**Hand-over after the customer visit: wall fan**

The customer supplies canteens, laundries and workshops. Floor fans get in the way there, so they want a mains fan that hangs on the wall above a 600 mm deep worktop. It should sweep left-right and up-down by motor, each sweep switched separately.

**Volume and cost:** 30,000 a year; works cost under 30 euros, packed.

**Size:** guard at most 460 mm over everything. No part may come further than 560 mm from the wall at any setting. Mass at most 4.5 kg.

**Air:** at least 3,000 m³/h in the jet at top speed, on under 40 W. Five speeds and an off-timer, worked from the fan and from a handheld remote.

**Sweep and aim:**
- Left-right at least 70°, up-down at least 45°.
- Aim set by hand from level to at least 35° down, with 10 to 40 N at the guard's edge.

**Safety:** IEC 60335-2-80, double insulated.
- An 8.5 mm rod must not pass the guard.
- The guard takes a 40 N push at its edge without lasting bend, and opens for cleaning only with a screwdriver.
- Moving parts stay 25 mm from fixed ones (ISO 13854).
- Wiring that moves lasts 100,000 sweeps.

**Mounting:** masonry, 6 mm plugs, screws of 4 to 4.5 mm. One person hangs it at arm's length overhead. It must hold 140 N down at the head, its own weight included, and must not lift off when the head is pushed up.

**Supply and surroundings:** 220 to 240 V, 50 Hz, flat plug to EN 50075. Dry rooms, 0 to 40 °C, dusty.

**Our means:** the usual ones of a small-appliance maker. We have welding, die casting, assembly lines, presses, moulding, painting, tube bending, machining and board assembly. Regular suppliers cover motors, springs, castings, rubber, sintered and turned parts, glass, extrusions and fasteners.

The designer's answer:

## What the brief fixes

The air target wants a large impeller and the 460 mm limit caps it. The two sweeps and the hand aim need three joints in series, with wiring through all of them. I take 4.0 kg for the loads, so four times the weight is 160 N, above the 140 N asked.

| Question | Options | What decides |
|---|---|---|
| Impeller | 300, **350**, 400 mm | At one speed flow goes with the cube of diameter: 300 mm gives 0.63 of 350 mm. With the same margins, 400 mm makes the guard 463 mm over its clamp lug |
| Head on its neck | Motor housing ahead of the neck, or **around it** | Reach from the wall: 578 or 508 mm |
| Sweep drive | Gearbox on the fan shaft with two clutches, or **two gear motors** | Separate switching; one type of motor, crank and link serves both sweeps, which helps the cost |
| Hand tilt | Friction joint, or **sprung pawl on a stair** | Friction needs about 1,200 N of clamping |

## Keeping the head over the worktop

The tilt hinge stands 142.5 mm out from the base's back, which is 8 mm off the wall. The up-down pivot is 110 mm up the neck. At the steepest tilt of 42° it lies 142.5 + 110 sin 42° + 8 = 224 mm from the wall. The rim's front edge swings on √(163² + 233²) = 284 mm, so the fan reaches 508 mm. Moving the housing wholly ahead of the neck adds 103 mm to the 163 and breaks the limit.

So the neck enters the housing through a slot underneath. A shutter that slides with the neck, and a tongue on the front cover, close the slot to fingers.

## Two sweeps from one drive

A 2 rpm worm gear motor turns an 11.8 mm crank, and a 42 mm link joins it to a pin. For left-right the pin is 20 mm from the axis, which gives 73°. For up-down it is 30 mm, which gives 46°: 28.7° up and 17.7° down. The linkage bounds the travel, so no limit switches are needed, and the worm holds the head when a sweep stops.

These sweeps also keep the head off the base. A 13 mm crank, with the up-down pin at 29 mm, would give 82° and 53°; on a neck 5 mm shorter that leaves about 18 mm of the 25 mm asked. Two places are tight:
- **Cup over the arm:** at 18° tilt and 28.7° up, the head points 10.7° up. The cup's rear edge is 85 mm behind the pivot and 34 mm below it. With the hinge 213.5 mm and the arm's top 242 mm above the base's foot, the gap is 213.5 + 110 cos 18° − 85 sin 10.7° − 34 cos 10.7° − 242 = 27 mm, or 26 mm with the head turned aside.
- **Guard past the arm:** at 42° tilt, the arm's lower corner is 138 mm down the neck from the pivot, 10 mm ahead and 25 mm aside. With the head 17.7° down and 36.5° aside, the corner comes (10 cos 36.5° + 25 sin 36.5°) cos 17.7° + 138 sin 17.7° = 64 mm ahead of the pivot along the fan's axis. The guard's back is 90 mm ahead there, which leaves 26 mm.

The head weighs about 3 kg and its centre of mass is 84 mm ahead of the up-down pivots when it is level: 3 × 9.81 × 0.084 = 2.5 Nm. At the crank that is 2.5 × 11.8/30 = 1.0 Nm, all that the motor gives. A tension spring therefore carries over half, leaving an estimated 0.6 Nm.

## Wiring through the joints

Only the base sees mains. A converter there feeds 24 V to a brushless fan motor and both sweep motors. At 30 W and 3 W, with a converter of about 85 %, the fan takes 39 W.

The three motor leads pass through a 6.2 mm bore in the left-right spindle, where that sweep only twists them. Two go on in a free arch across the up-down pivot. They have 0.08 mm strands.

## A tilt that holds without clamping

The head loads the tilt hinge with an estimated 3.1 to 4.8 Nm, rising as it tilts down. Friction faces at 10 mm radius would need 4.8 / (2 × 0.2 × 0.010) = 1,200 N, and plastic cheeks creep under that.

Instead a pawl rides a stair on the neck with stops at 18°, 30° and 42°. Its spring gives 11.5 N/mm × 18.5 mm = 213 N. Each riser lifts the pawl 1.5 mm in 4°, so it holds 213 × 0.0015 / 0.070 = 4.6 Nm at 18° and 5.3 Nm at 30°. At 42° a lug rests on the arm. This is a detent: a hand pushes over it either way.

## A guard carried from behind

The rear guard hangs on six screws and carries the rim and front guard. Under 40 N at the edge, the worst of its 12 spokes takes about 3/12 of the load: 10 N × 125 mm / 4.2 mm³ = 297 MPa in 3.5 mm wire. That calls for the yield strength of S355, which has to come from the steel itself, as welding softens wire that only drawing made hard. A 3 mm wire would see 470 MPa.

Rings are 1.6 mm wire at 7.7 mm pitch. The widest opening, where the front spokes turn down, is 7.3 mm. A slit plastic rim snaps over both guards' hoops, and one screw clamps it.

## Hanging it overhead

A tapered tongue on the wall bracket enters a flared window in the hanger, which finds it from 13 mm to either side. With 160 N on the head, the top pulls outward with 160 × 0.30 / 0.19 = 253 N. The 2 mm bracket bends most at its upper screws, 10 mm below the step: at worst (253 × 22 + 160 × 6) / 22.9 = 285 MPa. That is above the 140 MPa yield assumed for DC01, which at four times the weight would be likely to stay bent. Bracket and hanger are therefore S355MC, which bears the 285 MPa and takes the bracket's 1 mm bends; the hanger's own stress has to be worked out. The upper two wall plugs share a pull of (253 × 64 + 160 × 7) / 42 = 412 N, to be checked against what 6 mm plugs hold in the customer's masonry. A fourth wall screw, through a lug low on the base, stops the fan lifting off.

## Pieces and processes

| Pieces | Material | Process, and what it asks |
|---|---|---|
| Base shell with arm, back cover, light mask, front cover, motor cup | ABS V0 | Moulded; walls of 2 to 3 mm, draft. Base and arm in one saves a joint and a second tool |
| Rim, centre disc, spinner | ABS | Moulded; 1 mm beads strip off the core; brass insert in the spinner |
| Impeller | SAN | Moulded, bore drilled. Seven blades span at most 40° of their 51°, so two tool halves part between them |
| Touch panel | Acrylic | Moulded flat; lamps shine through |
| Neck; cord clamp | PA6-GF30; PA6 V0 | Moulded; the neck is cored from both sides |
| Pawl, links, bushes; shutter | Acetal; PP | Moulded |
| Carriage, motor bracket | S355, 4 and 2 mm | Stamped, bent, tapped, zinc plated |
| Hanger; wall bracket | S355MC, 2 mm | Stamped; zinc plated, as S355MC strip comes bare |
| Guard plate, disc plate | DC01 | Stamped, powder coated after welding |
| Rear spokes; other guard wire | S355; S235 | Bent, resistance welded |
| Spindle; shoulder screws | C10C; 23MnB4 | Cold headed; the spindle then drilled through and grooved |
| Cranks | Sintered steel | Pressed, then tapped |
| Springs | Spring steel | Coiled |
| Boards | FR4 | Etched, machine placed |

**Bought:** fan motor, gear motors, handset, corded plug, grommet, pins, clips, insert, feet and screws.

The five keys are touch pads behind the flat panel, which wipes clean. It faces 14° downward, toward the user.

## Order of assembly

1. Build the carriage with spindle, gear motor and crank; set it on the neck and clip it.
2. Build the head on the motor bracket, hang it on the carriage, hook on the spring and thread the leads.
3. Fit shutter, front cover, drive pin and motor cup.
4. Drop spring and pawl into the arm, press the neck home in a fixture, pin and clip it.
5. Fit the panel group, then the back cover with supply, cord and hanger.
6. Fit rear guard, impeller, spinner, then front guard with rim.
7. Screw the bracket to the wall, hang the fan and drive the lock screw.

## Check against the brief

| Target | Verdict |
|---|---|
| Guard 460 mm | Met: 404 mm, 413 mm over the clamp lug |
| Reach 560 mm | Met: 508 mm at the worst setting |
| 4.5 kg | Met by estimate: 3.6 kg, up to 4.0 kg with bracket and plug |
| 3,000 m³/h | To be tested. The pitch of the blades' chords gives 7.4 m/s near the hub but 4.5 m/s at the tips, about 2,100 m³/h through the impeller's 0.090 m²; camber and entrained air must add the rest. If they don't, the outer blades need more pitch, and the motor the torque for it from the same 30 W |
| 40 W | 39 W leaves 40 × 0.85 − 33 = 1 W for the control board and lamps; their draw and the converter's efficiency have to be worked out, then measured |
| Speeds, timer, remote | Keys and receiver are provided for on the control board; a bought infrared handset with the same five keys goes in the box, but isn't in the model yet. To be tested |
| Sweeps 70° and 45° | Met: 73° and 46° |
| Aim, level to 35° down | Missed in part: 42° down is reached, but the hand tilt starts at 18°. Level needs the up-down sweep stopped 18° up. The customer must say whether that will do, as a stair from level brings the cup closer to the arm |
| 10 to 40 N to tilt | Missed in part: an estimated 14 to 26 N at the lower edge, only 6 to 11 N at the top. Steeper risers and flatter treads on the neck's stair must lift the weakest push there to 10 N. If all pushes rose alike, the hardest would be 26 × 10/6 = 43 N at the lower edge, so the slopes must be matched to the load at each step |
| 8.5 mm rod | To be tested: openings are 7.3 mm at most, but the 1.6 mm rings can spread under a push; if they let it through, they need thicker wire or more spokes |
| 40 N on the guard | Spokes hold by calculation, at 297 of 355 MPa; plate, welds and screws to be tested |
| Opens only with a screwdriver | The rim screw sees to it; a hard pull by hand against the 1 mm beads is to be tested at 40 °C, which takes 0.3 mm of their grip |
| 25 mm gap | Not shown: 26 mm between head and base by calculation, but a hand can lift the head 1.5° past its 18° step, which costs 1 mm. Tolerances and play are still to be added; if they need room, a shorter crank has 1° of up-down sweep to give, which gains about 1 mm; more takes a longer neck and the head further forward |
| 100,000 sweeps | To be tested; estimate 500,000 |
| 140 N on the mount | The bracket holds by calculation, at 249 of 355 MPa; the hanger's stress is still to be worked out, as is that of the tilt's lug and the arm under it, which 140 N loads with 140 × 0.15 = 21 Nm. All to be tested, with the wall plugs |
| Hanging, no lift-off | The flared window and the lock screw see to it; the strength of the screw's plastic lug is to be tested |
| Double insulation | Mains stays inside the plastic base; to be tested |
| Supply, 0 to 40 °C, dust | The plug is to EN 50075; the converter must be specified for 220 to 240 V, and heat and dust in base and cup tested |
| 30 euros | Not costed; a costing with packing is due before release. One sweep drive used twice and the one-piece base and arm serve it |

**Weak spots that stay open:**
- The impeller needs an estimated 0.15 to 0.20 Nm, and 25 W at 1,220 rpm would give at most 0.196 Nm, before the motor's own losses. The fan therefore has a 30 W motor: 0.235 Nm, again before losses, for (30 + 3) / 0.85 = 39 W. At 0.20 Nm it has to be 0.20 / 0.235 = 85 % efficient, so the supplier must confirm that figure, and top speed is still to be tested.
- A 1 Nm gear motor is at the top of its size class. Its 4 Nm slip clutch must be agreed with the supplier.
- The up-down spring's hooks work close to their fatigue limit and need the best wire grade; their life in it must be calculated.
- The rim's gate leaves a scar on its rear edge.

The model that follows doesn't have the matched slopes on the tilt's stair yet. That stair, the stresses in hanger and tilt lug, the life of the spring's hooks, the control board's draw, the tolerances of the 25 mm gap, the costing and the customer's answer on level all hold up its release.

design.py (build123d, millimetres) builds the pieces and their assembly, and ends with product, the parts list, where each made piece names the folder of its shop programs. Its other words: bodies: what moves as one, the first standing still; joins: how the copies of a body hold; joints: a tree, each at 0 in the pose drawn; stops: copies that meet at the end of a range; loops: pins that close a linkage; followers: pushed along until they touch; springs: their two ends; cables: drawn only; order: each copy with the way it comes from, and how far; show: about six seconds of the product at work; stands: false if it is held, hung or bolted down; mounted: what a wall, door or bench holds; pushed: stays until it is moved on; carries: the load of its use; yearly: how many are made in a year; spec: the ratings, loads, sizes and flows of such a product. Part 1 of 2:

FILE: design.py
"""Wall fan with a hand tilt and two motor-driven sweeps."""

from functools import cache
from math import acos, atan2, cos, degrees, hypot, radians, sin, sqrt, tan

from build123d import *


WALL, DRAFT, PLAY = 2.5, 1, 0.15
PILOT_S, PILOT_L, BOSS_S, BOSS_L = 2.3, 2.8, 6, 7.5  # for 2.9 and 3.5 tapping screws

# Base: x across, y up, z out of the wall
BASE_W, BASE_H, BASE_D, BASE_R, BASE_EDGE = 124, 245, 62, 18, 12
CONSOLE_H, CONSOLE_MID, CONSOLE_SLOPE, CONSOLE_BLEND = 128, 58, 14, 12
ARM_W, ARM_TOP, ARM_WALL, ARM_RISE, ARM_BLEND, ARM_DRAFT, ARM_CORNERS = 59, 243, 3, 16, 7, 1.3, (12, 8)
TILT_OUT, TILT_UP, ARM_TIP_R = 142.5, 213.5, 25  # hinge at the arm's end
CHEEK_R, CHEEK_ROOT, CHEEK_IN, CHEEK_OUT, HARNESS_X = 13, 17, 23.5, 26.6, -16
TILT_PIN, TILT_HOLE, TILT_HEAD, TILT_CLIP, SPOT_D = 6, 6.25, (10, 2), (5, 0.7, 11), 14  # clip: groove, thickness, outside
TILT, TILT_STEP, TILT_OVER = 18, 12, 1.5  # the head points down by 18 degrees

# Tilt ratchet: a sprung pawl carries the head on a stair of steep risers and gentle treads
PAWL_W, PAWL_H, PAWL_L, PAWL_R, PAWL_NECK, NOSE_R, NOSE_W = 17.6, 16, 36, 6, 3.5, 3, 12
PAWL_BACK, PAWL_DROP, POCKET_BACK, POCKET_DEPTH, POCKET_WALL = 24, 15, 31.5, 45, 2.2  # nose and pocket, from the hinge
RISER, RISE, STEP_RISE = 4, 1.5, 3  # a riser's degrees; how far it and a whole step push the pawl back

# In the base
TOWERS = {(x, y): high for y, high in ((40, 30), (150, 44), (220, 44)) for x in (-50, 50)}
CORD_Y, CORD_Z, CORD_D, CLAMP_X, CLAMP_PITCH, CLAMP_Z, PLUG_L = 68, 8.5, 5.5, 52, 16, 10.5, 58
CORD_BEND, SHEATH_X, CORE_D, POLE_PITCH = 18, 45, 2.2, 7.5  # the cord's sheath ends just past the clamp
GROMMET_D, GROMMET_NECK, GROMMET_GROOVE, GROMMET_LIP = 12, 9, 2.8, 1.5
SUPPLY_W, SUPPLY_H, SUPPLY_Y, SUPPLY_Z, SUPPLY_PITCH = 108, 52, 112, 10.5, (100, 44)
BOARD_T, BOARD_R, BOARD_HOLE, SOCKET_H = 1.6, 3, 3.2, 6
MAINS_AT, OUTLET_AT = (28, -20), (-46, 5)  # first pins of the supply board's terminal and socket

# Wall mount
MOUNT_T, MOUNT_BEND, WALL_GAP = 2, 1, 8
HANGER_W, HANGER_H, HANGER_Y, HANGER_PITCH = 92, 56, 203, (76, 40)
HOOK_W, HOOK_TIP, HOOK_H, HOOK_R, HOOK_Y, HOOK_GAP, WINDOW_W, WINDOW_H = 44, 32, 12, 4, 211, 1, 58, 26
BRACKET_H, WALL_HOLES = 52, [(-13, -10), (13, -10), (0, -43)]
LOCK_AT, LOCK_W, LOCK_ENDS = (69, 54), 16, (43.5, 81)  # a fourth wall screw, through this lug, keeps the fan down on its hook and against the wall

# Touch panel: x across, y up the slope, z out of its face
PANEL_W, PANEL_H, PANEL_R, PANEL_T, MASK_T = 118.5, 125.5, 16, 2, 2
KEYS = [(-31, -16), (31, -16), (-31, -43), (0, -43), (31, -43)]
LAMPS = [(17 * k, y) for y in (33, 19) for k in range(-2, 3)]
EYE, BOARD_SCREWS = (0, -16), [(-38, 42), (38, 42), (-15.5, -30), (15.5, -30)]
BOARD_W, BOARD_H, BOARD_Y, BOARD_Z, KEY_D = 86, 100, -3, -12, 10
INLET_AT, FAN_AT, SWEEPS_AT = (-37, 8), (-37, -4), [(37, 7), (37, -3)]  # first pins of the control board's sockets

# Neck and carriage: x forward, z along the spindle
DRUM_R, DRUM_HALF, AXLE_D, NECK_D, NECK_H, NECK_FLOOR, NECK_SEAT, NECK_LEDGE = 18, 8.8, 12.5, 36, 110, 56, (32, 8), 2
SHELF_T, POST_PILOT = 4.5, 3
DUCT, DUCT_Y, DUCT_Z = (9, 16), -10.6, 45  # the motors' leads climb the neck's flat and turn into the hollow spindle through this opening
SPINDLE_D, SPINDLE_HEAD, SPINDLE_L, CLIP_D, CLIP_T = 10, (16, 2.5), 79, 8, 1
SPINDLE_BORE, SPINDLE_MOUTH = 6.2, 7.2
TIE_AT, TIE_D, TIE_PITCH, LOOP_TOP = (23.5, 9), 4, 11, (16, 55)  # two leads arch from the spindle to a tie on the motor bracket's side
STEEL_T, STEEL_BEND, ARM_IN = 2, 3, 35
DECK_T, DECK_BEND, DECK_Z, EAR_IN, EAR_REAR, EAR_FRONT, EAR_FOOT = 4, 6, 16, 28, -10, 13, -8
DECK_END, DECK_HALF = -77, 17
PIVOT_D, PIVOT_L, PIVOT_HEAD, PIVOT_SOCKET, PIVOT_THREAD, PIVOT_RELIEF, BUSH_D = 7, 5.3, (11, 2.5), (3, 2), 4, (3.1, 0.8), 10
AXIS_Z, FACE_X, WEB_H, COLLAR = 32, 86, 62, 1.2
TAB_X, TAB_Y, TAB_W, TAB_END, TAB_R = -63.5, 47, 16, 54, 5

# A spring from an anchor pin on the carriage to a bar in the head carries over half of the nodding head's 2.5 Nm
ANCHOR_AT, ANCHOR_Z, ANCHOR_D, ANCHOR_L, ANCHOR_NECK = (-63, 10), 52.5, 5, 40, (3.2, 1.8)
BAR_AT, BAR_D, BAR_L, NOD_COIL = (30, 58), 4, 75, (16, 1.5)

# Both sweeps use the same motor, crank and link (the nod takes 0.6 Nm, the yaw 0.5); z runs from the motor's face
CRANK_R, CRANK_T, CRANK_TOP, CRANK_HOLE, LINK_L, LINK_T = 11.8, 4.5, 9, 16, 42, 5
CRANK_W, CRANK_FOOT, CRANK_HUB, CRANK_BORE, SET_Z = 11, 0.5, (14, 6.5), (7.15, 2.6), 6  # hub and bore: diameter and flat
YAW_REACH, YAW_ARM, NOD_REACH, NOD_ARM = 43, 20, 49.5, 30
NOD_PAST = 5.5  # the head nods further up than down, so that cup and guard stay equally far from the base
GEAR_D, GEAR_L, GEAR_EAR, GEAR_OFFSET, GEAR_PITCH, GEAR_SHAFT, GEAR_FLAT = 48, 20, 2, 9, 57, 7, 2.5

# Head: x across, y up, z forward from the motor's front cover
CUP_D, CUP_SEAM, CUP_END, CUP_DRAFT, CUP_EDGE, LAP = 136, -16, -171, 0.6, 6, 3
SEAM_GAP = 0.8  # between cup and front cover; it takes the stub of the cup's gate
SLOT_END, SLOT_W, CUP_FLOOR, TONGUE_END = -131, 39, 2, -49
SHUTTER_REAR, SHUTTER_FRONT, SHUTTER_NOTCH, SHUTTER_T, SHUTTER_ARC, RAIL_END = 58, 56, 43.5, 1.6, 25, -96  # from the neck; half its arc
MOTOR_D, MOTOR_Z, MOTOR_L, MOTOR_PCD, MOTOR_PILOT = 80, -6, 40, 68, 26
SHAFT_D, SHAFT_END, PIN_D, PIN_Z = 8, 76, 3, 32
SPIGOT_D, SPIGOT_L, GUARD_PCD, GUARD_BOSS = 34, 3, 116, 15
PLATE_D, PLATE_T, VENT_D, VENT_R = 140, 1.2, 14, 54  # rear guard's plate
RIM_D, RIM_REAR, RIM_FRONT, LIP_D = 404, 17, 77, 390
SLIT, LUG_NEAR, LUG_FAR, LUG_R, LUG_Z, LUG_AT = (8, 1), -5, 9.5, 5, 48, 206
BEAD = 1  # holds the guards' hoops in the rim; a room 20 K warmer takes 0.3 of it
RINGS, RING_WIRE, RING_FIRST, RING_PITCH, REAR_FIRST = 19, 1.6, 52, 7.7, 3
REAR_LAST = 194.5  # one more ring closes the rear guard to the rim
SPOKES, SPOKE_WIRE, REAR_WIRE, HOOP_WIRE = 12, 2.8, 3.5, 3.5
SET_DOWN = 0.3  # crossing wires sink into each other when they are resistance welded
SPOKE_FLAT, DOME_R, DOME_ANGLE, KNEE_R, SPOKE_LEG = 22, 1100, 6.3, 14, 7.5
FRONT_START, REAR_START, FRONT_Z, HOOP_DROP = 38, 39.3, 92.5, 20
DISC_D, DISC_H = 95, 5
DISC_PCD, DISC_PLATE_D, DISC_PLATE_T, DISC_HOLE = 50, 90, 0.8, 2.8
FAN_D, BLADES, HUB_D, HUB_REAR, HUB_FRONT, BLADE_TURN = 350, 7, 90, 16, 62, 80
SPINNER_D, SPINNER_H, SPINNER_GAP = 50, 18, 0.4
FAN_BORE, FAN_SEAT, INSERT_D, INSERT_L = SHAFT_D + PLAY, PIN_Z + PIN_D / 2, 11, 10
# radius, angle of the leading and the trailing edge, their heights, camber, thickness
BLADE = [(42, -12, 28, 19, 58, 2, 2.8), (82, -12, 23, 20, 55, 3.5, 2.6), (120, -17, 13, 21, 51, 4, 2.4),
         (152, -24, 7, 23, 47, 4, 2.2), (183, -29, -2, 27, 42, 3, 2)]


def slope(angle):
    return tan(radians(angle))


def polar(r, angle):
    return r * cos(radians(angle)), r * sin(radians(angle))


def four_bar(reach, arm, past=0):
    """Crank and rocker, seen from the rocker's pivot with the crank's shaft on +x, past the middle of the sweep by an angle.
    Returns the sweep's range from there, and the angles of rocker, crank and link."""
    corner = lambda a, b, across: degrees(acos((a * a + b * b - across * across) / (2 * a * b)))
    near, far = corner(reach, arm, LINK_L - CRANK_R), corner(reach, arm, LINK_L + CRANK_R)
    rocker = (near + far) / 2 + past
    x, y = polar(arm, rocker)
    crank = degrees(atan2(y, x - reach)) + corner(hypot(x - reach, y), CRANK_R, LINK_L)
    px, py = polar(CRANK_R, crank)
    return [near - rocker, far - rocker], rocker, crank, degrees(atan2(y - py, x - reach - px))


YAW_RANGE, YAW_ROCKER, YAW_CRANK, YAW_LINK = four_bar(YAW_REACH, YAW_ARM)
NOD_RANGE, NOD_ROCKER, NOD_CRANK, NOD_LINK = four_bar(NOD_REACH, NOD_ARM, NOD_PAST)
YAW_POST, NOD_SHAFT = polar(YAW_ARM, 180 - YAW_ROCKER), polar(NOD_REACH, 180 - NOD_ROCKER)
DECK_TOP, EAR_OUT, ARM_OUT, POST_TOP = DECK_Z + DECK_T, EAR_IN + DECK_T, ARM_IN + STEEL_T, CRANK_TOP + PIVOT_L
NECK_TOP, MOTOR_BACK = NECK_H + DECK_TOP - POST_TOP, FACE_X + MOTOR_Z - MOTOR_L
CLIP_Z = NECK_FLOOR - 0.5 - CLIP_T - NECK_H - DECK_TOP
PAWL_Y, PAWL_Z, POCKET_MOUTH = TILT_UP - PAWL_DROP, TILT_OUT - PAWL_BACK, TILT_OUT - POCKET_BACK
POCKET_FLOOR = POCKET_MOUTH - POCKET_DEPTH
DETENT_L = PAWL_Z - PAWL_NECK - WALL - POCKET_FLOOR
TREAD = (STEP_RISE - RISE) / (TILT_STEP - RISER)
STAIR = [(-8, -8 * TREAD), *[(k * TILT_STEP + turn, k * STEP_RISE + rise) for k in (0, 1) for turn, rise in ((0, 0), (RISER, RISE))], (2 * TILT_STEP + 2, 2 * (STEP_RISE + TREAD))]
ROOF = ARM_TOP - ARM_WALL - TILT_UP - (TILT_OUT - 11 - BASE_D) * slope(ARM_DRAFT)  # the arm's end stops the tilt: its roof the highest, its floor the lowest
ARM_END = TILT_OUT + ROOF * slope(TILT - TILT_OVER) - NECK_D / 2 / cos(radians(TILT - TILT_OVER))
REAR_Z = PLATE_T + REAR_WIRE / 2
KNEE = (SPOKE_FLAT + (DOME_R - KNEE_R) * sin(radians(DOME_ANGLE)), (DOME_R - KNEE_R) * cos(radians(DOME_ANGLE)) - DOME_R)
FRONT_HOOP, REAR_HOOP = (r + KNEE[0] + KNEE_R + (wire + HOOP_WIRE) / 2 - SET_DOWN for r, wire in ((FRONT_START, SPOKE_WIRE), (REAR_START, REAR_WIRE)))
CONSOLE = Plane((0, CONSOLE_H / 2, CONSOLE_MID), x_dir=(1, 0, 0), z_dir=(0, -sin(radians(CONSOLE_SLOPE)), cos(radians(CONSOLE_SLOPE))))
HANGER_HOLES = [(x * HANGER_PITCH[0] / 2, HANGER_Y + y * HANGER_PITCH[1] / 2) for y in (-1, 1) for x in (-1, 1)]
SUPPLY_HOLES = [(x * SUPPLY_PITCH[0] / 2, y * SUPPLY_PITCH[1] / 2) for y in (-1, 1) for x in (-1, 1)]
MOTOR_HOLES = [polar(MOTOR_PCD / 2, 45 + 90 * k) for k in range(4)]
GEAR_HOLES = [(x * GEAR_PITCH / 2, -GEAR_OFFSET) for x in (-1, 1)]
GUARD_HOLES = [polar(GUARD_PCD / 2, a) for a in range(15, 360, 60)]
VENTS = [polar(VENT_R, a) for a in range(45, 360, 60)]
DISC_HOLES = [polar(DISC_PCD / 2, a) for a in (90, 210, 330)]
CLAMP_HOLES = [(CLAMP_X, CORD_Y + side * CLAMP_PITCH / 2) for side in (-1, 1)]
HOOK_POCKET = (0, HOOK_Y + (HOOK_H - WINDOW_H) / 2 + 1)
HANGER_OUTLINE = [(x * HANGER_W / 2, HANGER_Y + y * HANGER_H / 2, 6) for x, y in ((-1, -1), (1, -1), (1, 1), (-1, 1))]
WINDOW_SIDE = [(WINDOW_W / 2, HOOK_Y - WINDOW_H, 2), (WINDOW_W / 2, HOOK_Y - HOOK_H, 2), (HOOK_W / 2 + 0.7, HOOK_Y, 1)]  # its flanks lead the hook to the middle
HANGER_WINDOW = [*WINDOW_SIDE, *[(-x, y, r) for x, y, r in WINDOW_SIDE[::-1]]]
HOOK_SIDE = [(HOOK_W / 2, 3, HOOK_R), (HOOK_TIP / 2, HOOK_H, HOOK_R)]
KEY_SPRING, DETENT_SPRING = (KEY_D, 0.8, -PANEL_T - BOARD_Z), (11.8, 2, DETENT_L)
NOD_PULL = Vector(BAR_AT[0] - ANCHOR_AT[0], 0, BAR_AT[1] - ANCHOR_Z)
NOD_SPRING = (*NOD_COIL, NOD_PULL.length + (ANCHOR_NECK[0] + BAR_D) / 2 + NOD_COIL[1])
SPINDLE = [(0, -SPINDLE_L), (SPINDLE_D / 2 - 0.6, -SPINDLE_L), (SPINDLE_D / 2, 0.6 - SPINDLE_L), (SPINDLE_D / 2, 0), (SPINDLE_HEAD[0] / 2, 0),
           (SPINDLE_HEAD[0] / 2, SPINDLE_HEAD[1] - 0.5), (SPINDLE_HEAD[0] / 2 - 0.5, SPINDLE_HEAD[1]), (0, SPINDLE_HEAD[1])]
DECK = [(EAR_FRONT, DECK_BEND - EAR_IN), (EAR_FRONT, EAR_IN - DECK_BEND), (EAR_REAR, EAR_IN - DECK_BEND), (EAR_REAR, DECK_HALF, 3), (DECK_END, DECK_HALF, 10),
        (DECK_END, -DECK_HALF, 6), (EAR_REAR, -DECK_HALF, 3), (EAR_REAR, DECK_BEND - EAR_IN)]
EAR = [(EAR_FRONT, DECK_Z - DECK_BEND), (EAR_REAR, DECK_Z - DECK_BEND), (EAR_REAR, EAR_FOOT, 8), (EAR_FRONT, EAR_FOOT, 10)]
LONG_EAR = [*EAR[:2], (EAR_REAR, 6, 3.5), (-NOD_ARM - 7, 6, 6), (-NOD_ARM - 7, EAR_FOOT, 6), EAR[-1]]
EAR_TAPS = [Pos(0, -EAR_OUT) * Rot(X=-90), *[Pos(x, EAR_OUT) * Rot(X=90) for x in (0, -NOD_ARM)]]
DECK_TAPS = [Pos(-YAW_REACH - x, y, DECK_TOP) * Rot(X=180) for x, y in GEAR_HOLES]
PIN_TAP, SET_TAP = Pos(CRANK_R, 0, CRANK_TOP) * Rot(X=180), Pos(-CRANK_HUB[1], 0, SET_Z) * Rot(Y=90)
SIDE = [(MOTOR_BACK - STEEL_T - STEEL_BEND, AXIS_Z + WEB_H / 2), (-34, AXIS_Z + WEB_H / 2, 8), (TAB_X + 7, AXIS_Z + TAB_W / 2, 2), (TAB_X + STEEL_BEND, AXIS_Z + TAB_W / 2),
        (TAB_X + STEEL_BEND, AXIS_Z - TAB_W / 2), (TAB_X + 7, AXIS_Z - TAB_W / 2, 2), (-18, 14, 6), (-10, -10, 8), (10, -10, 8),
        (14, AXIS_Z - WEB_H / 2, 3), (MOTOR_BACK - STEEL_T - STEEL_BEND, AXIS_Z - WEB_H / 2)]
SIDE_TAPS = [(NOD_SHAFT[0] + x, NOD_SHAFT[1] + y) for x, y in GEAR_HOLES]
TIE_HOLES = [(TIE_AT[0] + side * TIE_PITCH / 2, TIE_AT[1]) for side in (-1, 1)]
BRACKET_TAPS = [*[Pos(x, ARM_OUT, z) * Rot(X=90) for x, z in SIDE_TAPS], *[Pos(TAB_X - STEEL_T, y, AXIS_Z) * Rot(Y=90) for y in (-TAB_Y, TAB_Y)]]
CUP_SCREWS, CUP_SEAT = [(-TAB_Y, 0), (TAB_Y, 0)], TAB_X - STEEL_T - FACE_X
PLATE_HOLES = [(SPIGOT_D + 0.6, [(0, 0)]), (4.4, GUARD_HOLES), (VENT_D, VENTS)]
DISC_FOOT = SPOKE_WIRE + 0.2
CUT = Mode.SUBTRACT


def peg(d, z0, z1, draft=0, at=((0, 0),), mode=Mode.ADD):
    """Round bosses or holes, d across at z0, that narrow by their draft toward z1."""
    plane, h = Plane((0, 0, z0), z_dir=(0, 0, z1 - z0)), abs(z1 - z0)
    with Locations(*at):
        add(Solid.make_cone(d / 2, d / 2 - h * slope(draft), h, plane) if draft else Solid.make_cylinder(d / 2, h, plane), mode=mode)


def outline(corners):
    """A face from corners (x, y) or (x, y, radius)."""
    with BuildSketch() as sketch:
        Polygon(*[c[:2] for c in corners], align=None)
        for x, y, r in (c for c in corners if len(c) > 2):
            fillet(sketch.vertices().sort_by_distance((x, y, 0))[0], r)
    face = sketch.face()
    return face if face.normal_at().Z > 0 else -face


def turned(corners):
    """A solid of revolution about z from corners (r, z) or (r, z, radius)."""
    with BuildPart() as body:
        with BuildSketch(Plane.XZ):
            add(outline(corners))
        revolve(axis=Axis.Z)
    return body.part


def slab(w, h, r, z0, z1, draft=0, at=(0, 0)):
    """A rounded block, w by h at z0, that narrows by its draft toward z1."""
    with BuildPart() as block:
        with BuildSketch(Plane.XY.offset(z0)), Locations(at):
            RectangleRounded(w, h, r) if r else Rectangle(w, h)
        extrude(amount=z1 - z0, taper=draft)
    return block.part


def rib(a, b, z0, z1, t=1.6):
    """A drafted rib from a to b, t thick at its root z0."""
    run = Vector(*b) - Vector(*a)
    return Pos((Vector(*a) + run / 2)) * Rot(Z=degrees(atan2(run.Y, run.X))) * slab(run.length, t, 0, z0, z1, 0.5)

def bent(points, t, r):
    """The section of a sheet t thick round the middle line through points, with inner bend radius r."""
    ways = [(Vector(*b) - Vector(*a)).normalized() for a, b in zip(points, points[1:])]
    sides = []
    for side in (1, -1):
        corners = []
        for point, a, b in zip(points, [ways[0], *ways], [*ways, ways[-1]]):
            p = Vector(*point) + Vector(0, 0, side * t / 2).cross(a + b) / (1 + a.dot(b))
            turn = side * a.cross(b).Z
            corners.append((p.X, p.Y, r if turn > 0 else r + t) if turn else (p.X, p.Y))
        sides += corners[::side]
    return outline(sides)


# Base

def arm_section(z, inset):
    top = ARM_TOP - (z - BASE_D) * slope(ARM_DRAFT) - inset
    bottom = TILT_UP - (ARM_TIP_R - inset) / cos(radians(ARM_RISE)) + (z - TILT_OUT) * slope(ARM_RISE)
    corner = ARM_CORNERS[0] + (ARM_CORNERS[1] - ARM_CORNERS[0]) * (z - BASE_D) / (TILT_OUT - BASE_D) - inset
    with BuildSketch(Plane.XY.offset(z)) as section, Locations((0, (top + bottom) / 2)):
        RectangleRounded(ARM_W - 2 * ((z - BASE_D) * slope(ARM_DRAFT) + inset), top - bottom, corner)
    return section.sketch

@cache
def base_form(share):
    """Body, console and arm as one solid: the outside at share 0, the room inside at share 1."""
    w = share * WALL
    plan = lambda depth: slab(BASE_W - 2 * w, BASE_H - 2 * w, BASE_R - w, 0, depth, DRAFT, (0, BASE_H / 2))
    roof = [(-5, 0), (175, 0), (175, 38 - 1.2 * w), (CONSOLE_H - 0.5 - w, 66 - w / 2, CONSOLE_BLEND + w), (CONSOLE_H - 2 - w, 90), (-5, 90)]
    with BuildPart() as console:
        extrude(Plane.YZ * outline(roof), BASE_W, both=True)
        add(plan(92), mode=Mode.INTERSECT)
        fillet([e for e in console.edges() if 120 < e.center().Y < 170 and 40 < e.center().Z < 85 and abs(e.center().X) > 50], BASE_R - 1 - w)
    with BuildPart() as form:
        add(plan(BASE_D - w))
        fillet(form.edges().group_by(Axis.Z)[-1], BASE_EDGE - w)
        loft([arm_section(z, share * ARM_WALL) for z in (BASE_D - BASE_EDGE, TILT_OUT + CHEEK_R + 1 + share)])
        root = form.edges().filter_by_position(Axis.Z, BASE_D - BASE_EDGE + 1, BASE_D + 1).filter_by_position(Axis.Y, 160, ARM_TOP + 0.5)
        fillet([e for e in root if abs(e.center().X) < ARM_W / 2 + 1 and e.length < ARM_W + 10], ARM_BLEND + share * ARM_WALL)
        add(console.part)
        with Locations(CONSOLE.offset(-share * (PANEL_T + MASK_T + WALL))):
            Box(2 * BASE_W, CONSOLE_H + 30, 60, align=(Align.CENTER, Align.CENTER, Align.MIN), mode=CUT)
    return form.part


def console_cut(w, h, r, depth, y=0):
    """What a pocket in the console takes away: its floor lies at depth, its walls run along the mould's pull."""
    with BuildPart() as cut:
        with BuildSketch(CONSOLE.offset(-depth)), Locations((0, y)):
            RectangleRounded(w, h, r)
        extrude(amount=depth + 1, dir=(0, 0, 1))
    return cut.part


def panel_window():
    return console_cut(BOARD_W + 3, BOARD_H + 3, 5, PANEL_T + MASK_T + WALL + 1, BOARD_Y + 1.3)


def cord_notch():
    r = GROMMET_NECK / 2 + 0.05
    corners = [(CORD_Y - r - 0.6, -1), (CORD_Y + r + 0.6, -1), (CORD_Y + r - 0.2, CORD_Z + r, r - 0.1), (CORD_Y - r + 0.2, CORD_Z + r, r - 0.1)]
    return Solid.extrude(Plane.YZ.offset(BASE_W / 2 - WALL - 0.4) * outline(corners), (5, 0, 0))


def pawl_pocket(wall=0):
    return slab(PAWL_W + 2 * (PLAY + wall), PAWL_H + 2 * (PLAY + wall), PAWL_R + wall, POCKET_MOUTH, POCKET_FLOOR - 1.4 * wall, 0.5, (0, PAWL_Y))


def clevis_room():
    """The gap at the arm's end in which the neck and its stair turn."""
    low, high = PAWL_Y - PAWL_H / 2 - POCKET_WALL - 0.3, TILT_UP + ROOF - 0.4
    with BuildPart() as room:
        add(slab(2 * CHEEK_IN, 2 * CHEEK_ROOT + 3, 0, TILT_OUT - CHEEK_ROOT, TILT_OUT + 30, -0.5, (0, TILT_UP)))
        add(slab(PAWL_W + 8, high - low, 0, POCKET_MOUTH, TILT_OUT + 30, -0.5, (0, (low + high) / 2)))
    return room.part


@cache
def make_base_shell():
    with BuildPart() as room:
        add(base_form(1))
        for side in (-1, 1):  # flat cheeks for the neck
            add(slab(10, 2 * CHEEK_ROOT + 2, 0, TILT_OUT - CHEEK_ROOT, TILT_OUT + 30, -0.5, (side * (CHEEK_IN + 5), TILT_UP)), mode=CUT)
            web = side * (PAWL_W / 2 + 1.5)  # two webs hold the pawl's pocket between roof and floor
            add(rib((web, ARM_TOP), (web, TILT_UP - 2 * ARM_TIP_R), ARM_END, POCKET_FLOOR, 2.5), mode=CUT)
        add(pawl_pocket(POCKET_WALL), mode=CUT)
        for (x, y), high in TOWERS.items():
            peg(BOSS_L, high, BASE_D - 1, -0.5, [(x, y)], CUT)
            add(rib((x * 1.05, y), (x * 1.25, y), BASE_D, high + 2, 1.9), mode=CUT)
    with BuildPart() as tip:
        with BuildSketch(Plane.YZ * Pos(TILT_UP, TILT_OUT)):
            with Locations((0, ARM_END - TILT_OUT)):
                Rectangle(BASE_W, 40, align=(Align.CENTER, Align.MIN))
            add(outline([(-CHEEK_ROOT, ARM_END - TILT_OUT), (CHEEK_ROOT, ARM_END - TILT_OUT), (CHEEK_R - 2, CHEEK_R, CHEEK_R - 2), (2 - CHEEK_R, CHEEK_R, CHEEK_R - 2)]), mode=CUT)
        extrude(amount=BASE_W, both=True)
    with BuildPart() as shell:
        add(base_form(0))
        add([room.part, tip.part, clevis_room(), pawl_pocket(), panel_window(), cord_notch()], mode=CUT)
        add(console_cut(PANEL_W + 2 * PLAY, PANEL_H + 1, PANEL_R, PANEL_T + MASK_T, -0.9), mode=CUT)
        peg(DETENT_SPRING[0] - 2 * DETENT_SPRING[1] - 0.8, POCKET_FLOOR, POCKET_FLOOR + 1.5, 10, [(0, PAWL_Y)])  # centres the spring
        for at, high in TOWERS.items():
            peg(PILOT_L + 0.1, high, high + 15, 0.5, [at], CUT)
        add(pin_seats(), mode=CUT)
    return shell.part


def pin_seats():
    """Pin hole and spot face in each cheek."""
    seat = turned([(0, CHEEK_IN - 0.5), (TILT_HOLE / 2, CHEEK_IN - 0.5), (TILT_HOLE / 2, CHEEK_OUT), (SPOT_D / 2, CHEEK_OUT), (SPOT_D / 2 + 6, BASE_W), (0, BASE_W)])
    return [Pos(0, TILT_UP, TILT_OUT) * Rot(Y=turn) * seat for turn in (90, -90)]


def lock_cup():
    """The room for the lock screw's head, beside the cover's edge."""
    return slab(2 * (LOCK_AT[0] - BASE_W / 2 + WALL), LOCK_W - 4.5, 4, 0, WALL - WALL_GAP, 2, LOCK_AT)


def make_back_cover():
    supply = [(x, SUPPLY_Y + y) for x, y in SUPPLY_HOLES]
    with BuildPart() as cover:
        add(slab(BASE_W - 2 * WALL - 0.6, BASE_H - 2 * WALL - 0.6, BASE_R - WALL - 0.3, 0, WALL, DRAFT, (0, BASE_H / 2)))
        for at, high in TOWERS.items():
            peg(13.4, WALL, high, DRAFT, [at])
        add(slab(WINDOW_W + 6, HOOK_H + WINDOW_H + 8, 4, WALL, 6.5, 2, HOOK_POCKET))
        add(slab(LOCK_ENDS[1] - LOCK_ENDS[0], LOCK_W, 5.5, 0, -WALL_GAP, DRAFT, (sum(LOCK_ENDS) / 2, LOCK_AT[1])))
        add(lock_cup(), mode=CUT)
        add(Pos(LOCK_ENDS[0] + LOCK_W / 2 - 0.5, LOCK_AT[1], -WALL_GAP) * Rot(Y=180) * slab(LOCK_W - 5, LOCK_W - 4.5, 3, 0, -WALL_GAP, DRAFT), mode=CUT)
        peg(4.8, 0, -WALL_GAP, 0, [LOCK_AT], CUT)
        peg(BOSS_L, WALL, 14.5, 0.5, HANGER_HOLES)
        peg(BOSS_S, WALL, SUPPLY_Z, 0.5, supply)
        peg(BOSS_S, WALL, CLAMP_Z, 0.5, CLAMP_HOLES)
        add(rib(*CLAMP_HOLES, WALL, CORD_Z - CORD_D / 2 + 0.4, 2))  # saddle under the cord
        for (x, y), tower in zip(HANGER_HOLES, list(TOWERS)[2:]):
            add(rib((x, y), tower, WALL, 12))
            add(rib((x, y), (0, y) if y < HANGER_Y else (x, HANGER_HOLES[0][1]), WALL, 10))
        for at, high in TOWERS.items():
            peg(9, 0, high - WALL, DRAFT, [at], CUT)
            peg(3.8, 0, high, 0, [at], CUT)
        add(slab(WINDOW_W + 1, HOOK_H + WINDOW_H + 3, 1.5, 0, 4, 2, HOOK_POCKET), mode=CUT)
        peg(PILOT_L + 0.1, 0, 12.5, 0.5, HANGER_HOLES, CUT)
        peg(PILOT_S, SUPPLY_Z, 1.8, 0, supply, CUT)
        peg(PILOT_S, CLAMP_Z, 1.8, 0, CLAMP_HOLES, CUT)
        with BuildSketch(), Locations((0, 28), (0, 148)), GridLocations(7, 0, 9, 1):  # vents
            SlotOverall(16, 2.5, rotation=90)
        extrude(amount=WALL, mode=CUT)
    return cover.part


def make_cord_clamp():
    with BuildPart() as clamp:
        with BuildSketch():
            SlotCenterToCenter(CLAMP_PITCH, 8, rotation=90)
        extrude(amount=3.5, taper=DRAFT)
        peg(3.2, 0, 3.5, 0, [(0, side * CLAMP_PITCH / 2) for side in (-1, 1)], CUT)
    return clamp.part


def make_hanger():
    with BuildPart() as hanger:
        extrude(outline(HANGER_OUTLINE), MOUNT_T)
        extrude(outline(HANGER_WINDOW), MOUNT_T, mode=CUT)
        peg(4, 0, MOUNT_T, 0, HANGER_HOLES, CUT)
    return hanger.part


def make_wall_bracket():
    t, out, w = MOUNT_T, WALL_GAP + HOOK_GAP + MOUNT_T / 2, HOOK_W / 2
    with BuildPart() as bracket:
        extrude(Plane.YZ * bent([(-BRACKET_H, t / 2), (-t / 2, t / 2), (-t / 2, out), (HOOK_H, out)], t, MOUNT_BEND), w, both=True)
        extrude(outline([(-w, -BRACKET_H, HOOK_R), (w, -BRACKET_H, HOOK_R), *HOOK_SIDE, *[(-x, y, r) for x, y, r in HOOK_SIDE[::-1]]]), 2 * out, mode=Mode.INTERSECT)
        peg(4.8, 0, t, 0, WALL_HOLES, CUT)
    return bracket.part


def make_touch_panel():
    return slab(PANEL_W, PANEL_H, PANEL_R, -PANEL_T, 0)


def make_light_mask():
    back = -PANEL_T - MASK_T
    with BuildPart() as mask:
        add(slab(PANEL_W - 1, PANEL_H - 2, PANEL_R, back, -PANEL_T, DRAFT, (0, -0.5)))
        peg(8.4, back, BOARD_Z + 1.2, 1, LAMPS)
        peg(KEY_D + 4, back, back - 4, 1, KEYS)
        peg(BOSS_S, back, BOARD_Z, 0.5, BOARD_SCREWS)
        peg(6, -PANEL_T, BOARD_Z, 1, [*LAMPS, EYE], CUT)
        peg(KEY_D + 1.2, -PANEL_T, BOARD_Z, 1, KEYS, CUT)
        peg(PILOT_S, BOARD_Z, back + 0.5, 0, BOARD_SCREWS, CUT)
    return mask.part


def make_control_board():
    with BuildPart() as board:
        add(slab(BOARD_W, BOARD_H, BOARD_R, 0, BOARD_T, at=(0, BOARD_Y)))
        peg(BOARD_HOLE, 0, BOARD_T, 0, BOARD_SCREWS, CUT)
    return board.part


def make_supply_board():
    with BuildPart() as board:
        add(slab(SUPPLY_W, SUPPLY_H, BOARD_R, 0, BOARD_T))
        peg(BOARD_HOLE, 0, BOARD_T, 0, SUPPLY_HOLES, CUT)
    return board.part


def coil(d, wire, length):
    with BuildPart() as spring:
        peg(d, 0, length)
        peg(d - 2 * wire, 0, length, mode=CUT)
    return spring.part


def make_key_spring():
    return coil(*KEY_SPRING)


def make_detent_spring():
    return coil(*DETENT_SPRING)


def make_nod_spring():  # drawn as a tube, without its two crossed hooks
    return coil(*NOD_SPRING)


def make_tilt_pawl():  # greased; z runs from the middle of its nose
    seat, tail = -PAWL_NECK - WALL, -PAWL_NECK - PAWL_L
    with BuildPart() as pawl:
        with BuildSketch(Plane.YZ):
            Circle(NOSE_R)
            Polygon((-NOSE_R, 0), (-NOSE_R - 0.6, -PAWL_NECK), (NOSE_R + 0.6, -PAWL_NECK), (NOSE_R, 0), align=None)
        extrude(amount=PAWL_W, both=True)
        add(slab(NOSE_W, PAWL_H, 0, -PAWL_NECK, NOSE_R + 1, 2), mode=Mode.INTERSECT)
        add(slab(PAWL_W, PAWL_H, PAWL_R, -PAWL_NECK, tail, 0.5))
        peg(DETENT_SPRING[0] + 0.4, seat, tail, -0.5, mode=CUT)
        add(slab(NOSE_W - 5, 2.2, 1, seat, 0, 2), mode=CUT)
    return pawl.part


# Neck and sweeps

def neck_bore():
    """Bore, bush seat and lower bearing of the neck's column."""
    (seat, depth), bore, floor = NECK_SEAT, SPINDLE_D / 2 + PLAY, NECK_FLOOR
    wall = seat / 2 - NECK_LEDGE
    with BuildPart() as room:
        add(turned([(0, floor - 0.5), (bore, floor - 0.5), (bore, floor + 9), (7.8, floor + 9), (8, floor + 3.5), (wall - 0.45, floor + 3.5),
                    (wall, NECK_TOP - depth), (seat / 2, NECK_TOP - depth), (seat / 2, NECK_TOP), (0, NECK_TOP)]))
    return room.part


def on_neck(x, z, turn):
    """Where a point of the arm, given from the hinge, lies on the neck when that is turned down from its first step."""
    return tuple(Vector(x, z).rotate(Axis.Z, TILT + turn))[:2]


def make_neck():
    track = [on_neck(-PAWL_BACK - rise, -PAWL_DROP, turn) for turn, rise in STAIR]  # of the pawl's nose
    end, low, last = ARM_END - TILT_OUT, -ARM_TIP_R - 4, 2 * TILT_STEP
    with BuildSketch(Plane.XZ) as drum:
        add(outline([(0, 0), on_neck(-DRUM_R, 2, 0), *track, on_neck(-3, -DRUM_R, 0)]))
        for a, b in zip(track, track[1:]):
            SlotCenterPoint((Vector(a) + Vector(b)) / 2, b, 2 * NOSE_R, mode=CUT)
        Circle(DRUM_R + 0.1)
        add(outline([on_neck(x, z, last) for x, z in ((end, -10), (end, low), (end + 3.5, low), (end + 12, -10))]))  # lug that stops the lowest tilt
    with BuildSketch(Plane.XZ.offset(1.4)) as pockets:
        RectangleRounded(NECK_D - 7, NECK_FLOOR - 12, 2, align=(Align.CENTER, Align.MIN))
        Circle(DRUM_R + 0.3, mode=CUT)
        fillet(pockets.vertices().group_by(Axis.Y)[0], 0.6)
        Circle(DRUM_R - 2.8)
        Circle(AXLE_D / 2 + 0.2, mode=CUT)
        with PolarLocations(0, 3, 0, 180):
            Rectangle(2 * DRUM_R - 2, 2.4, mode=CUT)
        add(outline([(*on_neck(x, z, 0), 0.8) for x, z in ((-18.5, -6), (-16, -20.5), (-8.5, -17.3))]))
        with Locations(on_neck(end + 4.1, -19, last)):
            Circle(1.5)
    with BuildSketch(Plane.XZ) as window:
        with Locations((0, NECK_FLOOR - 4.5)):  # for the clip
            RectangleRounded(NECK_D - 7, 9, 1.5)
        with Locations((0, DUCT_Z)):  # for the leads
            RectangleRounded(*DUCT, 3)
    with BuildSketch(Plane.XZ.offset(DRUM_HALF)) as lands, Locations((0, -1)):  # below its floor the column is flat
        Rectangle(NECK_D, NECK_FLOOR + 1.5, align=(Align.CENTER, Align.MIN))
    with BuildPart() as neck:
        extrude(drum.sketch, DRUM_HALF, taper=0.5)
        mirror(about=Plane.XZ)
        peg(NECK_D, 0, NECK_TOP)
        for sketch in (pockets, window, lands):
            cores = extrude(sketch.sketch, NECK_D / 2, taper=-0.5, mode=Mode.PRIVATE)
            add([cores, cores.mirror(Plane.XZ)], mode=CUT)
        with Locations(Rot(X=90), Rot(X=-90)):
            add(turned([(0, 0), (AXLE_D / 2 + 0.25, 0), (AXLE_D / 2, CHEEK_IN - PLAY, 1), (0, CHEEK_IN - PLAY)]))
            add(rod(TILT_PIN + PLAY, CHEEK_IN, -0.5), mode=CUT)
        extrude(Plane.XY.offset(NECK_TOP) * Rot(Z=180 - YAW_ROCKER) * outline([(7, -16), (YAW_ARM + 9, 0, 6), (7, 16)]), -SHELF_T)  # shelf under the link's post
        peg(PIVOT_D, NECK_TOP, NECK_TOP + PIVOT_L, at=[YAW_POST])
        peg(POST_PILOT, NECK_TOP - SHELF_T, NECK_TOP + PIVOT_L, 0, [YAW_POST], CUT)
        add(neck_bore(), mode=CUT)
    return neck.part


def make_spindle_bush():
    (seat, depth), top = NECK_SEAT, NECK_H + DECK_Z - NECK_TOP
    bore = SPINDLE_D / 2 + PLAY
    with BuildPart() as bush:
        add(turned([(bore + 0.18, -depth), (7.4, -depth), (7.6, -2.7), (seat / 2 - 2.7, -2.7), (seat / 2 - 2.5, -depth), (seat / 2 - 0.4, -depth),
                    (seat / 2 - 0.15, 0.5 - depth), (seat / 2 - 0.08, -0.2), (7.8, -0.2), (7.6, top), (bore + 0.4, top), (bore, top - 0.4)]))
    return bush.part


def make_spindle():
    with BuildPart() as spindle:
        add(turned(SPINDLE))
        peg(SPINDLE_BORE, -SPINDLE_L, SPINDLE_HEAD[1], mode=CUT)
        chamfer(spindle.edges().filter_by(GeomType.CIRCLE).sort_by(SortBy.RADIUS)[:2], (SPINDLE_MOUTH - SPINDLE_BORE) / 2)
        with BuildSketch(Plane.XY.offset(CLIP_Z)):  # groove for DIN 6799 8
            Circle(SPINDLE_D)
            Circle(CLIP_D / 2, mode=CUT)
        extrude(amount=CLIP_T + 0.05, mode=CUT)
    return spindle.part

def make_carriage():
    y, z = EAR_IN + DECK_T / 2, DECK_Z + DECK_T / 2
    with BuildPart() as carriage:
        extrude(Plane.YZ.offset(EAR_REAR) * bent([(-y, 5), (-y, z), (y, z), (y, 5)], DECK_T, DECK_BEND), EAR_FRONT - EAR_REAR)
        extrude(Plane.XY.offset(DECK_Z) * outline(DECK), DECK_T)
        extrude(Plane.XZ.offset(EAR_IN) * outline(EAR), DECK_T)
        extrude(Plane.XZ.offset(-EAR_OUT) * outline(LONG_EAR), DECK_T)
        peg(SPINDLE_D + 0.2, DECK_Z, DECK_TOP, mode=CUT)
        peg(CRANK_HOLE, DECK_Z, DECK_TOP, 0, [(-YAW_REACH, 0)], CUT)
        peg(ANCHOR_D, DECK_Z, DECK_TOP, 0, [ANCHOR_AT], CUT)
        with Locations(*EAR_TAPS):  # M4
            Cylinder(2, 2 * DECK_T, mode=CUT)
        with Locations(*DECK_TAPS):  # M3
            Cylinder(1.5, 2 * DECK_T, mode=CUT)
    return carriage.part

def make_motor_bracket():
    x, y, tab = MOTOR_BACK - STEEL_T / 2, ARM_IN + STEEL_T / 2, TAB_X - STEEL_T / 2
    with BuildPart() as bracket:
        extrude(Plane.XY.offset(AXIS_Z) * bent([(15, -y), (x, -y), (x, y), (15, y)], STEEL_T, STEEL_BEND), WEB_H / 2, both=True)
        for side in (-1, 1):
            extrude(Plane.XZ.offset(side * y) * outline(SIDE), STEEL_T / 2, both=True)
            extrude(Plane.XY.offset(AXIS_Z) * bent([(TAB_X + 4, side * y), (tab, side * y), (tab, side * TAB_END)], STEEL_T, STEEL_BEND), TAB_W / 2, both=True)
        fillet([e for end in (0, -1) for e in bracket.edges().filter_by(Axis.X).group_by(Axis.Y)[end]], TAB_R)
        with BuildSketch(Plane.YZ.offset(x)), Locations((0, AXIS_Z)):
            Circle(MOTOR_PILOT / 2 + 0.1)
            with Locations(*MOTOR_HOLES):
                Circle(4.5 / 2)
        extrude(amount=STEEL_T, both=True, mode=CUT)
        with BuildSketch(Plane.XZ):
            Circle(BUSH_D / 2)
            with Locations(BAR_AT):
                Circle(BAR_D / 2)
        extrude(amount=ARM_OUT, both=True, mode=CUT)
        with BuildSketch(Plane.XZ), Locations(NOD_SHAFT):
            Circle(CRANK_HOLE / 2)
        extrude(amount=-ARM_OUT, mode=CUT)
        with BuildSketch(Plane.XZ), Locations(*TIE_HOLES):
            Circle(TIE_D / 2)
        extrude(amount=ARM_OUT, mode=CUT)
        with Locations(*BRACKET_TAPS):  # drawn collars, M3
            add(coil(3 + STEEL_T, STEEL_T / 2, STEEL_T + COLLAR))
            Cylinder(1.5, 2 * (STEEL_T + COLLAR), mode=CUT)
    return bracket.part


def make_pivot_bush():
    bore, r, flange = PIVOT_D / 2 + 0.12, BUSH_D / 2 - 0.1, ARM_IN - EAR_OUT - 0.3
    with BuildPart() as bush:
        add(turned([(bore, -flange), (6.95, -flange), (7, 0), (r, 0), (r, STEEL_T - 0.3), (r - 0.3, STEEL_T), (bore, STEEL_T)]))
    return bush.part


def make_shoulder_screw():
    (d, h), (key, deep) = PIVOT_HEAD, PIVOT_SOCKET
    with BuildPart() as screw:
        peg(4, -PIVOT_RELIEF[1], -PIVOT_THREAD)  # M4
        peg(PIVOT_RELIEF[0], 0, -PIVOT_RELIEF[1])  # the undercut lets the shoulder seat
        peg(PIVOT_D, 0, PIVOT_L)
        peg(d, PIVOT_L, PIVOT_L + h)
        chamfer(screw.edges().sort_by(Axis.Z)[-1], 0.5)
        with BuildSketch(Plane.XY.offset(PIVOT_L + h)):
            RegularPolygon(key / 2, 6, major_radius=False)
        extrude(amount=-deep, mode=CUT)
    return screw.part


def flatted(d, flat):
    """A round section with one flat."""
    with BuildSketch() as section:
        Circle(d / 2)
        with Locations((-flat, 0)):
            Rectangle(d, d, align=(Align.MAX, Align.CENTER), mode=CUT)
    return section.sketch


def make_crank():
    with BuildPart() as crank:
        with BuildSketch(Plane.XY.offset(CRANK_TOP)), Locations((CRANK_R / 2, 0)):
            SlotCenterToCenter(CRANK_R, CRANK_W)
        extrude(amount=-CRANK_T)
        extrude(Plane.XY.offset(CRANK_FOOT) * flatted(*CRANK_HUB), CRANK_TOP - CRANK_FOOT)
        extrude(flatted(*CRANK_BORE), CRANK_TOP, mode=CUT)
        with Locations(PIN_TAP):  # M4
            Cylinder(2, 2 * CRANK_T, mode=CUT)
        with Locations(SET_TAP):  # M3
            Cylinder(1.5, 2 * CRANK_HUB[1], mode=CUT)
    return crank.part


def make_link():
    eyes = [(0, 0), (LINK_L, 0)]
    with BuildPart() as link:
        add(slab(LINK_L, 8, 0, 0, 4, DRAFT, (LINK_L / 2, 0)))
        peg(13, 0, LINK_T, DRAFT, eyes)
        peg(PIVOT_D + 0.25, 0, LINK_T, 0, eyes, CUT)
    return link.part


# Motor head

def make_front_cover():
    r, t, pilot = CUP_D / 2, 3, MOTOR_PILOT / 2 + 0.1
    with BuildPart() as tongue:  # fills the front of the cup's slot
        add(turned([(r - WALL, CUP_SEAM + SEAM_GAP), (r - WALL + 0.35, TONGUE_END), (cup_radius(TONGUE_END), TONGUE_END), (r, CUP_SEAM + SEAM_GAP)]))
        add(neck_slot(0.4), mode=Mode.INTERSECT)
    with BuildPart() as cover:
        add(turned([(pilot, MOTOR_Z), (pilot + 2.9, MOTOR_Z), (pilot + 3.1, -t), (r - WALL - 0.4, -t, 1), (r - WALL, CUP_SEAM + SEAM_GAP),
                    (r - WALL + 0.05, CUP_SEAM - LAP + 0.6), (r - 1.4, CUP_SEAM - LAP + 0.6), (r - 1.35, CUP_SEAM + SEAM_GAP), (r, CUP_SEAM + SEAM_GAP),  # lap inside the cup
                    (r - 0.3, 0, 2), (SPIGOT_D / 2, 0), (SPIGOT_D / 2 - 0.1, SPIGOT_L, 1), (pilot + 1.4, SPIGOT_L), (pilot + 1.3, -2), (pilot, -2)]))  # spigot for the rear guard
        add(tongue.part)
        peg(13, -t, MOTOR_Z, DRAFT, MOTOR_HOLES)
        peg(BOSS_L, -t, -GUARD_BOSS, 0.5, GUARD_HOLES)
        for angle in (*range(0, 360, 30), *range(15, 360, 60)):
            add(rib(polar(MOTOR_D / 2 + 2, angle), polar(r - WALL + 0.5, angle), -t, -11, 1.8))
        peg(8.8, 0, MOTOR_Z + WALL, DRAFT, MOTOR_HOLES, CUT)
        peg(4.5, 0, MOTOR_Z, 0, MOTOR_HOLES, CUT)
        peg(PILOT_L + 0.1, 0, 2 - GUARD_BOSS, 0.5, GUARD_HOLES, CUT)
        peg(VENT_D, 0, -t, 0, VENTS, CUT)
    return cover.part


def cup_radius(z):
    return CUP_D / 2 + (z - CUP_SEAM) * slope(CUP_DRAFT)


def neck_slot(inset=0):
    half, flare = SLOT_W / 2 - inset, (CUP_SEAM + 1 - SLOT_END) * slope(2)
    corners = [(-half, SLOT_END, 8), (half, SLOT_END, 8), (half + flare, CUP_SEAM + 1), (-half - flare, CUP_SEAM + 1)]
    return Solid.extrude(Plane.XZ.offset(CUP_D / 2 - 15) * outline(corners), (0, -20, 0))


def make_motor_cup():
    r, end, floor = CUP_D / 2, cup_radius(CUP_END), CUP_END + WALL
    with BuildPart() as cup:
        add(turned([(0, CUP_END), (end, CUP_END, CUP_EDGE), (r, CUP_SEAM), (r - 1.15, CUP_SEAM), (r - 1.2, CUP_SEAM - LAP),
                    (r - WALL, CUP_SEAM - LAP), (end - WALL, floor, CUP_EDGE - WALL), (0, floor)]))
        peg(14.5, floor, CUP_SEAT, 1, CUP_SCREWS)  # screw towers and vents
        peg(10.2, CUP_END, CUP_SEAT - CUP_FLOOR, 1, CUP_SCREWS, CUT)
        peg(3.8, CUP_END, CUP_SEAT, 0, CUP_SCREWS, CUT)
        with BuildSketch(Plane.XY.offset(CUP_END)), GridLocations(0, 8, 1, 9):
            SlotOverall(56, 3)
        extrude(amount=WALL, mode=CUT)
        add(neck_slot(), mode=CUT)
        rail = Rot(Z=SHUTTER_ARC) * shutter_rail()
        add([rail, rail.mirror(Plane.YZ)])
    return cup.part


def shutter_rail():
    """An angle along the cup's floor, over the shutter's edge."""
    foot, lip = 1.7 - cup_radius(RAIL_END), WALL + SHUTTER_T + 0.7 - cup_radius(CUP_END)
    with BuildPart() as rail:
        with BuildSketch(Plane.XY.offset(RAIL_END)):
            add(outline([(0.75, foot), (2, foot), (2, lip + 1.2), (-2, lip + 1.2), (-2, lip), (0.75, lip)]))
        extrude(amount=CUP_END + 1.5 - RAIL_END, taper=-0.5)
        add(turned([(0, CUP_END + 1), (cup_radius(CUP_END) - 1, CUP_END + 1, CUP_EDGE - 1), (cup_radius(RAIL_END) - 1, RAIL_END), (0, RAIL_END)]), mode=Mode.INTERSECT)
    return rail.part


def make_shutter():
    """Slides with the neck and keeps fingers out of the cup's slot; z runs from the neck's middle."""
    r = cup_radius(CUP_END) - WALL
    with BuildPart() as shutter:
        with BuildSketch(Plane.XY.offset(-SHUTTER_REAR)):
            with Locations((0, r)):
                Circle(r)
                Circle(r - SHUTTER_T, mode=CUT)
            Rectangle(2 * r * sin(radians(SHUTTER_ARC)) - 1.4, r, mode=Mode.INTERSECT)
        extrude(amount=SHUTTER_REAR + SHUTTER_FRONT)
        with BuildSketch(Plane.XZ.offset(1)), Locations((-NECK_D / 2 - 1, 0)):
            RectangleRounded(2 * NECK_D, SHUTTER_NOTCH, 12, align=(Align.MIN, Align.CENTER))
        extrude(amount=-r / 2, mode=CUT)
    return shutter.part


# Impeller

def blade_section(r, lead, trail, low, high, camber, thick):
    """The upright plane through a chord, and the chord's two ends and crown in that plane."""
    a, b = Vector(*polar(r, lead)), Vector(*polar(r, trail))
    run = (b - a).length
    plane = Plane(a, x_dir=b - a, z_dir=(b - a).cross(Vector(0, 0, 1)))
    normal = Vector(low - high, run).normalized()
    return plane, Vector(0, low), Vector(run / 2, (low + high) / 2) - normal * camber, Vector(run, high), normal * thick / 2


@cache
def blade():
    edge = Vector(0, 0.8)
    with BuildPart() as one:
        for row in BLADE:
            plane, lead, crown, trail, half = blade_section(*row)
            with BuildSketch(plane):
                with BuildLine():
                    ThreePointArc(lead + edge, crown + half, trail + edge)
                    Line(trail + edge, trail - edge)
                    ThreePointArc(trail - edge, crown - half, lead - edge)
                    Line(lead - edge, lead + edge)
                make_face()
        loft()
        Cylinder(FAN_D / 2, 4 * HUB_FRONT, mode=Mode.INTERSECT)
    return one.part


@cache
def under_blade():
    """The room behind a blade's middle surface, which the mould's rear half fills."""
    foot = HUB_REAR - 2
    with BuildPart() as wedge:
        for row in [(BLADE[0][0] - 1, *BLADE[0][1:]), *BLADE[1:-1], (BLADE[-1][0] + 1, *BLADE[-1][1:])]:
            plane, lead, crown, trail, _ = blade_section(*row)
            lead, trail = lead + (lead - crown).normalized(), trail + (trail - crown).normalized()
            with BuildSketch(plane):
                with BuildLine():
                    ThreePointArc(lead, crown, trail)
                    Polyline(trail, (trail.X + (trail.Y - foot) * slope(4), foot), (lead.X - (lead.Y - foot) * slope(4), foot), lead)
                make_face()
        loft()
    return wedge.part


def make_impeller():
    r, floor, foot = HUB_D / 2, HUB_FRONT - WALL, PIN_Z - 3
    with BuildPart() as pad:  # behind each blade the hub is drafted the other way
        peg(HUB_D + 1, HUB_REAR, HUB_FRONT, -0.5)
        add(under_blade(), mode=Mode.INTERSECT)
    with BuildPart() as fan:
        add(turned([(0, HUB_REAR), (r + 0.4, HUB_REAR), (r, HUB_FRONT, 3), (0, HUB_FRONT)]))
        for feature in (pad.part, blade()):
            with PolarLocations(0, BLADES):
                add(feature)
        add(turned([(0, HUB_REAR), (r - WALL + 0.4, HUB_REAR), (r - WALL, floor, 1), (0, floor)]), mode=CUT)
        peg(15, floor, foot, 0.5)
        for k in range(BLADES):  # ribs
            add(rib(polar(6, 360 * k / BLADES), polar(r - 1, 360 * k / BLADES), floor, floor - 14))
        peg(FAN_BORE, foot, HUB_FRONT, mode=CUT)
        add(slab(20, PIN_D + 0.15, 0, foot, FAN_SEAT), mode=CUT)  # notch for the drive pin
    return fan.part


def make_spinner():
    r, h = SPINNER_D / 2, SPINNER_H
    with BuildPart() as spinner:
        add(turned([(0, h), (r - 4, h, 5), (r, SPINNER_GAP), (0, SPINNER_GAP)]))
        for k in range(6):  # finger ribs
            add(rib(polar(r - 9, 60 * k), polar(r - 0.2, 60 * k), SPINNER_GAP, h - 3, 2.2))
        add(turned([(0, 0), (r - WALL, 0), (r - 3.5 - WALL, h - WALL, 2.5), (0, h - WALL)]), mode=CUT)
        peg(INSERT_D + 6, h - WALL, 0, 0.5)
        peg(INSERT_D, 0, INSERT_L, mode=CUT)
        peg(SHAFT_D + 1.5, INSERT_L, h - WALL, 0.5, mode=CUT)
    return spinner.part


# Guard

def ring_radius(k):
    return RING_FIRST + k * RING_PITCH if k < RINGS else REAR_LAST
